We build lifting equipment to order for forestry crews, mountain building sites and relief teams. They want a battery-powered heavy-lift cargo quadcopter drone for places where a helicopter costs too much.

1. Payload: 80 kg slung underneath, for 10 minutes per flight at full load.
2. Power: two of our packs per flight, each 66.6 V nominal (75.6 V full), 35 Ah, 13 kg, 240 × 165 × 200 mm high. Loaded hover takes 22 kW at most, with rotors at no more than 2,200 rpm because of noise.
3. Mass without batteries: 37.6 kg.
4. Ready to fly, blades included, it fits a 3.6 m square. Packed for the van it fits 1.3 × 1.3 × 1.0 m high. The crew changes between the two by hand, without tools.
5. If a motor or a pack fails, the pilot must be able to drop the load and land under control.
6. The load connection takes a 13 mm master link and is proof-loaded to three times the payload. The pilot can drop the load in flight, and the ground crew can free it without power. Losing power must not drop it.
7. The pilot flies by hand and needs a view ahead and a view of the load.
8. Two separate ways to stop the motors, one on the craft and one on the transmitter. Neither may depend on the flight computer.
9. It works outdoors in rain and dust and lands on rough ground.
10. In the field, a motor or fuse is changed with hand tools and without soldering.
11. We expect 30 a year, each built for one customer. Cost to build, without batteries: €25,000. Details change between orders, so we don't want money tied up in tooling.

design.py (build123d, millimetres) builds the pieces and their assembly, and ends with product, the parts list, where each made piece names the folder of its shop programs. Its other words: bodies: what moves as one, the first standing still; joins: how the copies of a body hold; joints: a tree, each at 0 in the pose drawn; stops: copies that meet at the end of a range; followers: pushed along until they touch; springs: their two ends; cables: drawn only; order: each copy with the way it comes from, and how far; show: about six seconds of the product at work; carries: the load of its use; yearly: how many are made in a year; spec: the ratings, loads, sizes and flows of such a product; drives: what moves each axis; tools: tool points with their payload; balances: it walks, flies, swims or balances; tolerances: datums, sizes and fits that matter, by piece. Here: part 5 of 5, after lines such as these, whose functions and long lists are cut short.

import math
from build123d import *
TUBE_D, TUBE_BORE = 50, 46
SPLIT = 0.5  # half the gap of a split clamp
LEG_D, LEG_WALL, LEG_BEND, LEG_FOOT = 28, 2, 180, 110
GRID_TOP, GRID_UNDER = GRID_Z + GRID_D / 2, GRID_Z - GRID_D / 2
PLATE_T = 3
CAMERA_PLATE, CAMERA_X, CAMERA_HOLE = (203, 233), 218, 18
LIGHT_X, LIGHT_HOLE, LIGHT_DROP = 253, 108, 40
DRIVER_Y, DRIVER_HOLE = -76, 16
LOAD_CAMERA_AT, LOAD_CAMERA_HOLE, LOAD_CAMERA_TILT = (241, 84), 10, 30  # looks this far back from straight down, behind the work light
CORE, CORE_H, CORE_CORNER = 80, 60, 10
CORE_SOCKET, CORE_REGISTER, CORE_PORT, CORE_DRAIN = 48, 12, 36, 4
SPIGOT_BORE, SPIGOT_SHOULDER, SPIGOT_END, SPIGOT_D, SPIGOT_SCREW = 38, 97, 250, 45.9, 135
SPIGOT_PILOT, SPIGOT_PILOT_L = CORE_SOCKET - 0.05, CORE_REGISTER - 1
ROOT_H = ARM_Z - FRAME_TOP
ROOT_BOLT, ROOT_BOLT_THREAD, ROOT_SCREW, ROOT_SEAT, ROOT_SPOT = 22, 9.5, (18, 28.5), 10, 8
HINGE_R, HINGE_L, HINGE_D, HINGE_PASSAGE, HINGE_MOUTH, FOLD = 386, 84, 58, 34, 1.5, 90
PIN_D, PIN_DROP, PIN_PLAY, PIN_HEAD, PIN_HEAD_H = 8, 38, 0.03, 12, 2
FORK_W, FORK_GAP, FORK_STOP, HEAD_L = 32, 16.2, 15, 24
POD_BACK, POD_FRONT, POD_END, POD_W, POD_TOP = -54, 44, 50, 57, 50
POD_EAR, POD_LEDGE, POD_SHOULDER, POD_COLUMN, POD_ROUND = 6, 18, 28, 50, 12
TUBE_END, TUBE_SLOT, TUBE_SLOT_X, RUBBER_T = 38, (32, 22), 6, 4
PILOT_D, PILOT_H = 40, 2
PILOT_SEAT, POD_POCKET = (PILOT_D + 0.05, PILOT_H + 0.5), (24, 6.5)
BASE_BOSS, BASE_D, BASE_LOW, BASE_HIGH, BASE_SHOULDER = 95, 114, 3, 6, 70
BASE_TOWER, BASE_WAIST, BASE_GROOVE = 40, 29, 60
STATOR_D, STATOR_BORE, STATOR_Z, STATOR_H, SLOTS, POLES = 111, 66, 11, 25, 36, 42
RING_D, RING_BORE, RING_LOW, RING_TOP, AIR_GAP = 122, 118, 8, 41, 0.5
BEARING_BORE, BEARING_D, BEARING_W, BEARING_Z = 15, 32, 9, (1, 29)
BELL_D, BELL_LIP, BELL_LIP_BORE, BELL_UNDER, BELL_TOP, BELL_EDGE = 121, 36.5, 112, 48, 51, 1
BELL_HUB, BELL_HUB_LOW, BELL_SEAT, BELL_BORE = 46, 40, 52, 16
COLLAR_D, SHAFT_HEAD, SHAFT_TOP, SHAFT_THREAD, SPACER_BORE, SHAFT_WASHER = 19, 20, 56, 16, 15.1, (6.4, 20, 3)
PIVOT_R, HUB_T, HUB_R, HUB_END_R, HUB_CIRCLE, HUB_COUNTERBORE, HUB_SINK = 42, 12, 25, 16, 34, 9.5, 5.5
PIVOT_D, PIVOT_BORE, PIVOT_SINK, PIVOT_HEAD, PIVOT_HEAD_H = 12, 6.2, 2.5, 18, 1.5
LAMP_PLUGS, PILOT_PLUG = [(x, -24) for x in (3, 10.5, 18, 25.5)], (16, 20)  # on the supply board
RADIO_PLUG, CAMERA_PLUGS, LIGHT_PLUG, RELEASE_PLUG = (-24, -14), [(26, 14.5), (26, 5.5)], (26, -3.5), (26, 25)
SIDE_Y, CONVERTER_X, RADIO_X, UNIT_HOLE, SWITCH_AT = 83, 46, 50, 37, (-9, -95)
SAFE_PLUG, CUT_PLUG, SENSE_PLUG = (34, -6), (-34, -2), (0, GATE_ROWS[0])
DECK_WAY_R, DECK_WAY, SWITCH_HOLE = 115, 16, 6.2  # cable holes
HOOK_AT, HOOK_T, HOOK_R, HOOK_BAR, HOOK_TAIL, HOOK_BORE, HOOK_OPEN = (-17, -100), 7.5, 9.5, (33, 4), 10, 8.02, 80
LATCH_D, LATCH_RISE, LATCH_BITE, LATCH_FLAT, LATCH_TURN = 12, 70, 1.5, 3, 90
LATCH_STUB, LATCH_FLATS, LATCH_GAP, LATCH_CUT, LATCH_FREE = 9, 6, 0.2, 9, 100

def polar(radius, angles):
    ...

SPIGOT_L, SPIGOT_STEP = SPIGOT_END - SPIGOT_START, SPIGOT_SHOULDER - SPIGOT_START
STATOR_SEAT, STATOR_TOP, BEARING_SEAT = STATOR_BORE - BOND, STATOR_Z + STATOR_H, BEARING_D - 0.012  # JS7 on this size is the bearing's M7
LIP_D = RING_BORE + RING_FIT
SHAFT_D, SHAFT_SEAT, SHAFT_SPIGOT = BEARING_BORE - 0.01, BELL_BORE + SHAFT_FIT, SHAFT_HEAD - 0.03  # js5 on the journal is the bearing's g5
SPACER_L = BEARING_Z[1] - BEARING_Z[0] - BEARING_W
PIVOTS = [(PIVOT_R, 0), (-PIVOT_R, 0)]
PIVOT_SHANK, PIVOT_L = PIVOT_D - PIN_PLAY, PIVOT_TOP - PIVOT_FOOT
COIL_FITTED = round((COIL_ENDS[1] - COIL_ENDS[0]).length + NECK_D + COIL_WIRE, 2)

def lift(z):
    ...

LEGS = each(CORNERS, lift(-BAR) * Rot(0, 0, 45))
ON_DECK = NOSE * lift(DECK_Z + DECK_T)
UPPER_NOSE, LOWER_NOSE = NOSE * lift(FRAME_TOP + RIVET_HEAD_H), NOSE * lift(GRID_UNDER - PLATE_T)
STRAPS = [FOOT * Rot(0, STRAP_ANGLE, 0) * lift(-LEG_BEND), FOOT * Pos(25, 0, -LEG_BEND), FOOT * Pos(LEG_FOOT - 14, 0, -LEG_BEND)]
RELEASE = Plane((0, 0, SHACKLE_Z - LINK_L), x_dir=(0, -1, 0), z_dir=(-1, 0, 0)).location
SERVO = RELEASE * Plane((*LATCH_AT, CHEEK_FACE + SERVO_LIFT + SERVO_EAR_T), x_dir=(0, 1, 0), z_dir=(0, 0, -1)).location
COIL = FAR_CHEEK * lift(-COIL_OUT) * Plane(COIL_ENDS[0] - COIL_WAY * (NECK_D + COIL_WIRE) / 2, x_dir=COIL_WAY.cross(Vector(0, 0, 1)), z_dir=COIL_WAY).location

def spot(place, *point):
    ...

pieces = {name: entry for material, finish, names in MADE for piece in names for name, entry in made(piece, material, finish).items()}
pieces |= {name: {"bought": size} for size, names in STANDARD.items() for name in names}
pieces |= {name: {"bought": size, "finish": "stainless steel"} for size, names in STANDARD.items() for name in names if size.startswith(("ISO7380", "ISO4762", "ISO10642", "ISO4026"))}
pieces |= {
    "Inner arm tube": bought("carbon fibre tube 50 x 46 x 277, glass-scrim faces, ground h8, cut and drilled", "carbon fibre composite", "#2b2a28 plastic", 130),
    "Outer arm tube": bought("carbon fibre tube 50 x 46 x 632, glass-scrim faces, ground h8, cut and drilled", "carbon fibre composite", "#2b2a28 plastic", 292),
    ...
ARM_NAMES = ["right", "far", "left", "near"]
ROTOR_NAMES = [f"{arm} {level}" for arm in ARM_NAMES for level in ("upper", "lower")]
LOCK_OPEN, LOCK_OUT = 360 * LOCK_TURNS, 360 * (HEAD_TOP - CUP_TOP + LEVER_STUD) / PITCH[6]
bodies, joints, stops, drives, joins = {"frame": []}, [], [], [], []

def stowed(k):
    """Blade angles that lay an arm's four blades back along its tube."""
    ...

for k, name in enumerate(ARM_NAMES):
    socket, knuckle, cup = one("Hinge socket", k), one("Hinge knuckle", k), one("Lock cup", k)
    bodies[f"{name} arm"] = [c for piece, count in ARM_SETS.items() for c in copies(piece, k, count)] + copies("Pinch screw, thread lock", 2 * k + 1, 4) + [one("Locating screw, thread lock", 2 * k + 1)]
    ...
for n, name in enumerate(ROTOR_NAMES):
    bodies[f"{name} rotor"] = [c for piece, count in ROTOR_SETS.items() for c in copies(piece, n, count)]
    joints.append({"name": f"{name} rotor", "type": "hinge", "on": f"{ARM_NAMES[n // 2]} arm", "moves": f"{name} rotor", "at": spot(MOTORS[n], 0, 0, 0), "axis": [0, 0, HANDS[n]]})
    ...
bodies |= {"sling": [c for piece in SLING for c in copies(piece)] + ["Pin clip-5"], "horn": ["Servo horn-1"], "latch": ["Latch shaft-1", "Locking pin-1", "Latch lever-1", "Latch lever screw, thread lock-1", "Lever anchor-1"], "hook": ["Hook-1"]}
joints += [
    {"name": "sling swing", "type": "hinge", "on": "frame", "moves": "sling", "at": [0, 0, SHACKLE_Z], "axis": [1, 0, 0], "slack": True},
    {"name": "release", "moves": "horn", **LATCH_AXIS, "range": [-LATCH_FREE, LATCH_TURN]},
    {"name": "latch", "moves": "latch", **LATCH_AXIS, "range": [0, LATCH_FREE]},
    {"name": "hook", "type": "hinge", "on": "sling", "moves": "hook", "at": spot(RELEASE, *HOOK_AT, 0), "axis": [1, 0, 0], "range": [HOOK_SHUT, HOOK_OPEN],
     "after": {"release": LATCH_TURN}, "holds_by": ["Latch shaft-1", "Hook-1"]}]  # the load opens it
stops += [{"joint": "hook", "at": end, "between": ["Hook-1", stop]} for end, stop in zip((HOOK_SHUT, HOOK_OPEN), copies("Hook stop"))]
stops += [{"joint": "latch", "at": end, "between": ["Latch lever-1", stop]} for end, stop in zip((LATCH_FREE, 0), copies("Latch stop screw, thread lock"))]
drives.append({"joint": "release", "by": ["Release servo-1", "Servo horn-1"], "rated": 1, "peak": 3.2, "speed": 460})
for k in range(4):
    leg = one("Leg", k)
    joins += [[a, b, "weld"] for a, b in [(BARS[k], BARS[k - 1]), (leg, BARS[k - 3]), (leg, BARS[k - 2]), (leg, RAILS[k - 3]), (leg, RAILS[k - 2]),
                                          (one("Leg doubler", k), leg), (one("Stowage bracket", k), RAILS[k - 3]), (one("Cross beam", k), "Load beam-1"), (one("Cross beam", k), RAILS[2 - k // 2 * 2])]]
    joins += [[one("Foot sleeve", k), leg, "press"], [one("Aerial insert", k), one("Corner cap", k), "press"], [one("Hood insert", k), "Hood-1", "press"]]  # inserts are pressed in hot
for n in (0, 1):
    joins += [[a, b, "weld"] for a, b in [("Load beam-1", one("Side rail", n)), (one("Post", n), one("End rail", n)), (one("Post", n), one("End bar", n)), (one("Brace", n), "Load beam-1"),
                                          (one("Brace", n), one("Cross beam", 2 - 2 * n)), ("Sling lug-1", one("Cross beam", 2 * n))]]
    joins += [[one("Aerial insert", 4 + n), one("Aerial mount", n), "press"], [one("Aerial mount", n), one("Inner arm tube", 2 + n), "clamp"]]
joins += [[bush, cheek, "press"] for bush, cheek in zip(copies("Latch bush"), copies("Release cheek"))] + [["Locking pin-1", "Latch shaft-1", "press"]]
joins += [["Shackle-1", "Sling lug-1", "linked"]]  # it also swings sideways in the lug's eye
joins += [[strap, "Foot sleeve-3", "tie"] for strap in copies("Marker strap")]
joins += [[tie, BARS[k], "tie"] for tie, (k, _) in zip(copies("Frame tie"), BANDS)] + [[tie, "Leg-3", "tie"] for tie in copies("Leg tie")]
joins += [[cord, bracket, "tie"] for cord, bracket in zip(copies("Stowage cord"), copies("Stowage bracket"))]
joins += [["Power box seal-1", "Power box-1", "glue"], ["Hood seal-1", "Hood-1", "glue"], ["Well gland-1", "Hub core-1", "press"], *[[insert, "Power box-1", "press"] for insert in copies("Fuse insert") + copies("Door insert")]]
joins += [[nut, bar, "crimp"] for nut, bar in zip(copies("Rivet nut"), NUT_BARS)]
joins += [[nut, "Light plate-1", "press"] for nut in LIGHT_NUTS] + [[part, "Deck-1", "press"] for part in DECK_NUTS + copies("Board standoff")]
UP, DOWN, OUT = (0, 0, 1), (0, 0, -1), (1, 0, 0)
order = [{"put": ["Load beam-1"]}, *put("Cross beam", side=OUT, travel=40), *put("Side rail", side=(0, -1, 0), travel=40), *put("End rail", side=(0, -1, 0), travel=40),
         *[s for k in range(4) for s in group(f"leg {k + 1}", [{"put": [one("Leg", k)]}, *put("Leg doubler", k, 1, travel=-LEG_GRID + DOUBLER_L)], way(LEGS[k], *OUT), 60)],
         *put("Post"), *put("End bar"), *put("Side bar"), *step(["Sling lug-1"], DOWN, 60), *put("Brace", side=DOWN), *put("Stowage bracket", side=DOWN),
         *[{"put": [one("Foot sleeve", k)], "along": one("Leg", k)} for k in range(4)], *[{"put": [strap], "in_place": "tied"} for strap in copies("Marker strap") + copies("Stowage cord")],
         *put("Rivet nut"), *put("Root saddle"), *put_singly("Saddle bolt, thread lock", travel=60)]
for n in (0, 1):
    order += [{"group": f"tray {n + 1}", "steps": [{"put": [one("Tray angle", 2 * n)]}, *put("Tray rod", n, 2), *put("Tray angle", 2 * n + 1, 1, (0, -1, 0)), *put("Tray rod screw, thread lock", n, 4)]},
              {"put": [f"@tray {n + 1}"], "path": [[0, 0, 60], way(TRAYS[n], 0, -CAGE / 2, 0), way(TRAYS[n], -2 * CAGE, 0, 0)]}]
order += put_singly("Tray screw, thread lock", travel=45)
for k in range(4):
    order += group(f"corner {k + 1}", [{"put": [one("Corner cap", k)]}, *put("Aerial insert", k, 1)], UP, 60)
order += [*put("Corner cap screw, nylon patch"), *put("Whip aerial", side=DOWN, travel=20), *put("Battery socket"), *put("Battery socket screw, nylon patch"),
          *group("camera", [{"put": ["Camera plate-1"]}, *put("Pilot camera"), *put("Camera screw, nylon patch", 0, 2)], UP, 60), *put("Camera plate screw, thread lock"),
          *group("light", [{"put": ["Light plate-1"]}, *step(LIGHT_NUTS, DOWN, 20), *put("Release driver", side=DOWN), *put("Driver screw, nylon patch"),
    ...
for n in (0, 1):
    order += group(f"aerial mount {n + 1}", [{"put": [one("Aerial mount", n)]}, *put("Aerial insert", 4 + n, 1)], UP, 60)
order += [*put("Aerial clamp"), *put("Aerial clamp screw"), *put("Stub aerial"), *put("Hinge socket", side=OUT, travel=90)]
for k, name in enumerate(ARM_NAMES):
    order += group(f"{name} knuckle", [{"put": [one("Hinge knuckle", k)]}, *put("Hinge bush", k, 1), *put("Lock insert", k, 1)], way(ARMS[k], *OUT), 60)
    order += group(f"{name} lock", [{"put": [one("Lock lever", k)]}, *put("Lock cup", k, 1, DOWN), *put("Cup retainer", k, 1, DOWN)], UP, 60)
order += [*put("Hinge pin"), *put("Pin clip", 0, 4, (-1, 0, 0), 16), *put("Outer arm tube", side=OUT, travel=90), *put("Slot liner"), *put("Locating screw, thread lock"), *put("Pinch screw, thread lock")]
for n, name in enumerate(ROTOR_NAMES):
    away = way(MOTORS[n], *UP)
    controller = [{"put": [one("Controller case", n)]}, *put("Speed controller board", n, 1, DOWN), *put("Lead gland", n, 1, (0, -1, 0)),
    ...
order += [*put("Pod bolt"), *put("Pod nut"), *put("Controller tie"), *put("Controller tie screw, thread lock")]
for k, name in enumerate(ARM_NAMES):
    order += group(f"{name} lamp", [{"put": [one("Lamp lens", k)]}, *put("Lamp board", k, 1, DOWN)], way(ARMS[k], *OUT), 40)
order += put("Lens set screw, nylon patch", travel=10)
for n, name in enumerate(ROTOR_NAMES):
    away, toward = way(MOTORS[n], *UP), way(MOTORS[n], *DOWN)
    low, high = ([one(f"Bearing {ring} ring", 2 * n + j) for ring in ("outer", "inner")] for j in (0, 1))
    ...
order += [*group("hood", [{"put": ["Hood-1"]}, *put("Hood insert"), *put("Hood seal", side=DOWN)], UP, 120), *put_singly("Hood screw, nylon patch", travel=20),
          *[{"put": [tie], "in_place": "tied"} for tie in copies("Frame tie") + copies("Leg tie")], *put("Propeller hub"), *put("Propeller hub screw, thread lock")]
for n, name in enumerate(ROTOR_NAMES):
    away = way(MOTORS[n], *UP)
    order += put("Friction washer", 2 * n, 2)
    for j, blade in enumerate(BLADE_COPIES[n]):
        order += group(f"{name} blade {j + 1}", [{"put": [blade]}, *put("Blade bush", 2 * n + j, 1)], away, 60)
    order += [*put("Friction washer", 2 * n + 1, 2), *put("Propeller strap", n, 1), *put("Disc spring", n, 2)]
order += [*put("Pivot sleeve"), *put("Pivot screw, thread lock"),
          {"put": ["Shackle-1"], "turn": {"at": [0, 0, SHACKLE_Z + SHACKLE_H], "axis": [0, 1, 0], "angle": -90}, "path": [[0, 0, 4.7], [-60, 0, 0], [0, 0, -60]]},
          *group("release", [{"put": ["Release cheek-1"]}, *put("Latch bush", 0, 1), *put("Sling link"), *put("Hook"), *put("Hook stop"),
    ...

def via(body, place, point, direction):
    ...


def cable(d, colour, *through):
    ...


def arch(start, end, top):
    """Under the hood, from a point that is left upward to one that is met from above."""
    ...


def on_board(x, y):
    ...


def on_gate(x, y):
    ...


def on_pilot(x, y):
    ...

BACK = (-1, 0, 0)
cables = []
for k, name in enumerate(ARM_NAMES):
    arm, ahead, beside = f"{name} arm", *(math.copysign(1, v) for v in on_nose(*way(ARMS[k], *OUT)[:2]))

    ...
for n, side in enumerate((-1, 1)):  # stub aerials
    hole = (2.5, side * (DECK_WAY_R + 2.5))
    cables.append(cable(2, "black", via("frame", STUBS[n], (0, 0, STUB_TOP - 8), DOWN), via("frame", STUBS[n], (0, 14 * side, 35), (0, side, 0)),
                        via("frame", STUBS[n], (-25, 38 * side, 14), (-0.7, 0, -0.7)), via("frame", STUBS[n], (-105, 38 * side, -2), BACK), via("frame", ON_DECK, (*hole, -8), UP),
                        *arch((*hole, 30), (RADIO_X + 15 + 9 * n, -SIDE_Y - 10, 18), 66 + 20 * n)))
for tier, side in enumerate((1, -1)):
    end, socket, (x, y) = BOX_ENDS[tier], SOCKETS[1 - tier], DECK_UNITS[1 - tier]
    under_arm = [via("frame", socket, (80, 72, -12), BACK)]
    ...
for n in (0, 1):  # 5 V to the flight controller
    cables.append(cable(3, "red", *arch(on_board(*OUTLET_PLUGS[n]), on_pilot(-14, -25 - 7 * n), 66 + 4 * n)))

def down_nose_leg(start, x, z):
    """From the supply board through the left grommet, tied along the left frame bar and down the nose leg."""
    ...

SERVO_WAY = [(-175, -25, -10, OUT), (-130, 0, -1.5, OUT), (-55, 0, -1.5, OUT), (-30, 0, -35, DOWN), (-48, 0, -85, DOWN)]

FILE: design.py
cables += [
    cable(3.5, "grey", *arch(on_board(*PILOT_PLUG), on_pilot(-14, 30), 66)),  # lamp and release signals
    cable(3, "black", *arch((RADIO_X + 20, 14 - SIDE_Y, 18), on_pilot(12, -32), 50)),  # radio link to flight controller
    cable(3, "red", *arch(on_board(*RADIO_PLUG), (RADIO_X - 20, 14 - SIDE_Y, 18), 45)),
    cable(3, "black", *arch((*SWITCH_AT, 16), on_gate(*SAFE_PLUG), 30)),  # arming switch
    cable(3, "black", *arch((RADIO_X - 26, 2 - SIDE_Y, 18), on_gate(*CUT_PLUG), 54)),  # motor cut
    cable(3, "grey", *arch(on_gate(*SENSE_PLUG), on_pilot(2, -33), 84)),  # both stop lines, read back
    *[cable(2.5, colour, *arch(start, (DECK_WAY_R + 2, y, 40), 78 + y), via("frame", ON_DECK, (DECK_WAY_R + 2, y, -8), DOWN), via("frame", UPPER_NOSE, (CAMERA_X - 28, y, PLATE_T + 14), OUT))
      for colour, start, y in (("white", (RADIO_X + 26, 6 - SIDE_Y, 18), -2.5), ("grey", on_board(*CAMERA_PLUGS[0]), 2.5))],  # camera: video and 12 V
    *[cable(2.5, colour, *arch(start, (DECK_WAY_R - 3, y / 3, 40), 86 + y / 2), via("frame", ON_DECK, (DECK_WAY_R - 3, y / 3, -8), DOWN), via("frame", UPPER_NOSE, (170, y, -5), (0.7, 0, -0.7)),
            *[via("frame", LEGS[2], (-LEG_D / 2 - 2, y, -drop), DOWN) for drop in (60, 230)], via("frame", LOWER_NOSE, (208, y, 5), DOWN), via("frame", LOWER_NOSE, (216, 45, y / 3 - 22), (0, 1, 0)),
            via("frame", LOWER_NOSE, (LOAD_CAMERA_AT[0] - 15, LOAD_CAMERA_AT[1] - 16, y / 3 - 18), (0, 1, 0)))
      for colour, start, y in (("white", (RADIO_X + 26, 12 - SIDE_Y, 18), -6), ("grey", on_board(*CAMERA_PLUGS[1]), 5.5))],  # load camera: video and 12 V, down the nose leg
    cable(4, "black", *down_nose_leg(on_board(*LIGHT_PLUG), -3, 2), via("frame", LOWER_NOSE, (LIGHT_X - 21, 2, -LIGHT_DROP - 12), OUT)),
    cable(4, "black", *down_nose_leg(on_board(*RELEASE_PLUG), -2.5, -2.5), via("frame", LOWER_NOSE, (214, -45, -11), (0, -1, 0)), via("frame", LOWER_NOSE, (LIGHT_X - 17, DRIVER_Y, -11), OUT)),
    *[cable(1.3, colour, via("frame", LOWER_NOSE, (LIGHT_X - 17, DRIVER_Y - 12, y - 11), BACK), *[via("frame", lift(GRID_UNDER), (x, y + aside, z), heading) for x, aside, z, heading in SERVO_WAY],
            via("sling", SERVO, (10.1, y, -22), BACK)) for colour, y in (("#e8741c", -1.3), ("red", 0), ("#5a3218", 1.3))],  # servo: tied under the load beam, then slack
    cable(4, "#f2c200", via("frame", STRAPS[0], (10, -8, 25), OUT), via("frame", STRAPS[1], (0, -8, 26), OUT)),  # marker cord
]


def seat(point, size):
    return {"at": list(point), "size": size}


def level(point, within):
    return {"at": list(point), "place": within}


TUBE_R = TUBE_D / 2
CLOSE = {  # the faces that locate, and what is held closer than the general class
    "Root saddle": ([(0, 0, -ROOT_H)], [seat((0, 0, -TUBE_R), "H8")]),
    "Root cap": ([(0, ROOT_SCREW[1], SPLIT)], [seat((0, 0, TUBE_R), "H8")]),
    "Hinge socket": ([(0, TUBE_R, 0)], [seat((-HINGE_L / 2, 0, -TUBE_R), "H8"), seat((0, (FORK_W + FORK_GAP) / 4, -PIN_DROP), "H7")]),
    "Hinge knuckle": ([(0, TUBE_R, 0)], [seat((HINGE_L / 2, 0, -TUBE_R), "H8"), seat((0, 0, -PIN_DROP), "H7")]),
    "Hub core": ([(0, CORE / 2 - 5, CORE_H / 2)], [seat((x, y, CORE_SOCKET / 2), "H8") for x, y in polar((CORE - CORE_REGISTER) / 2, range(0, 360, 90))]),
    "Hub spigot": ([(SPIGOT_D / 2, 0, SPIGOT_L / 2)], [seat((SPIGOT_PILOT / 2, 0, SPIGOT_PILOT_L / 2), "js8")]),
    "Pod half": ([(POD_FRONT - POD_ROUND, 0, POD_TOP)], [seat((TUBE_END, 0, TUBE_R), "H8"), seat((PILOT_SEAT[0] / 2, 0, POD_TOP - 1), "JS8")]),
    "Motor base": ([(BASE_BOSS / 2 - 1, 0, 0)], [*[seat((BEARING_SEAT / 2, 0, z + BEARING_W / 2), "JS7") for z in BEARING_Z],
                                                *[level(((BASE_WAIST + BEARING_D) / 4, 0, z), 0.02) for z in (BEARING_Z[0] + BEARING_W, BEARING_Z[1])],
                                                seat((STATOR_SEAT / 2, 0, STATOR_Z + STATOR_H / 2), "js7"), seat((PILOT_D / 2, 0, -PILOT_H / 2), "js8")]),
    "Motor bell": ([(BELL_HUB / 2 - 1, 0, BELL_SEAT)], [seat((BELL_BORE / 2, 0, BELL_UNDER), "H7"), seat((LIP_D / 2, 0, (BELL_LIP + RING_TOP) / 2), "js7")]),
    "Motor shaft": ([((SHAFT_SEAT + SHAFT_SPIGOT) / 4, 0, BELL_SEAT)], [seat((SHAFT_D / 2, 0, BEARING_Z[1]), "js5"), seat((SHAFT_SEAT / 2, 0, BELL_UNDER), "js5"),
                                                                      seat((SHAFT_SPIGOT / 2, 0, BELL_SEAT + 2), "js7")]),
    "Bearing spacer": ([((SPACER_BORE + COLLAR_D) / 4, 0, 0)], [level(((SPACER_BORE + COLLAR_D) / 4, 0, SPACER_L), 0.02)]),
    "Propeller hub": ([(HUB_R, 0, 0)], [seat((0, SHAFT_HEAD / 2, HUB_T / 2), "H8"), *[seat((x, PIVOT_D / 2, HUB_T - PIVOT_SINK / 2), "H8") for x, _ in PIVOTS]]),
    "Pivot sleeve": ([((PIVOT_BORE + PIVOT_D) / 4, 0, 0)], [seat((PIVOT_SHANK / 2, 0, PIVOT_L / 2), "js8"), level(((PIVOT_BORE + PIVOT_D) / 4, 0, PIVOT_L), 0.05)])}

SPIN = {f"{name} rotor": 1080 for name in ROTOR_NAMES}
product = {
    "name": "Heavy-lift cargo quadcopter drone",
    "yearly": 30,
    "pieces": pieces,
    "bodies": bodies,
    "joins": joins,
    "joints": joints,
    "stops": stops,
    "followers": [{"joint": "latch", "between": ["Latch shaft-1", "Servo horn-1"], "toward": -1}],
    "springs": [{"copy": "Latch spring-1", "from": ["latch", spot(COIL, 0, 0, 0)], "to": ["sling", spot(COIL, 0, 0, COIL_FITTED)]}],
    "drives": drives,
    "balances": True,
    "tools": [{"on": "Hook-1", "at": spot(RELEASE, 0, HOOK_AT[1] + HOOK_BAR[1], 0), "payload_kg": 80}],
    "carries": [{"on": ["Hook-1"], "newtons": 785}],
    "tolerances": {name: {"general": "ISO 2768-mK", "datums": [list(point) for point in datums], "features": features} for name, (datums, features) in CLOSE.items()},
    "cables": cables,
    "order": order,
    "show": [
        {"move": {**SPIN, "release": -LATCH_FREE}, "seconds": 2, "steady": True},
        {"move": {**{joint: 1440 for joint in SPIN}, "release": LATCH_TURN}, "seconds": 0.7, "steady": True},
        {"move": {**{joint: 1800 for joint in SPIN}, "hook": HOOK_OPEN}, "seconds": 0.7, "steady": True},
        {"move": {**{f"{name} lock": LOCK_OPEN for name in ARM_NAMES}, **{joint: angle for k in range(4) for joint, angle in stowed(k).items()}}, "seconds": 1.3},
        {"move": {f"{name} fold": FOLD for name in ARM_NAMES}, "seconds": 1.5}],
    "spec": {"grams": 37600, "volts": 66.6, "watts": 22000, "use": "outdoor, vehicle", "rpm": 2200},
}
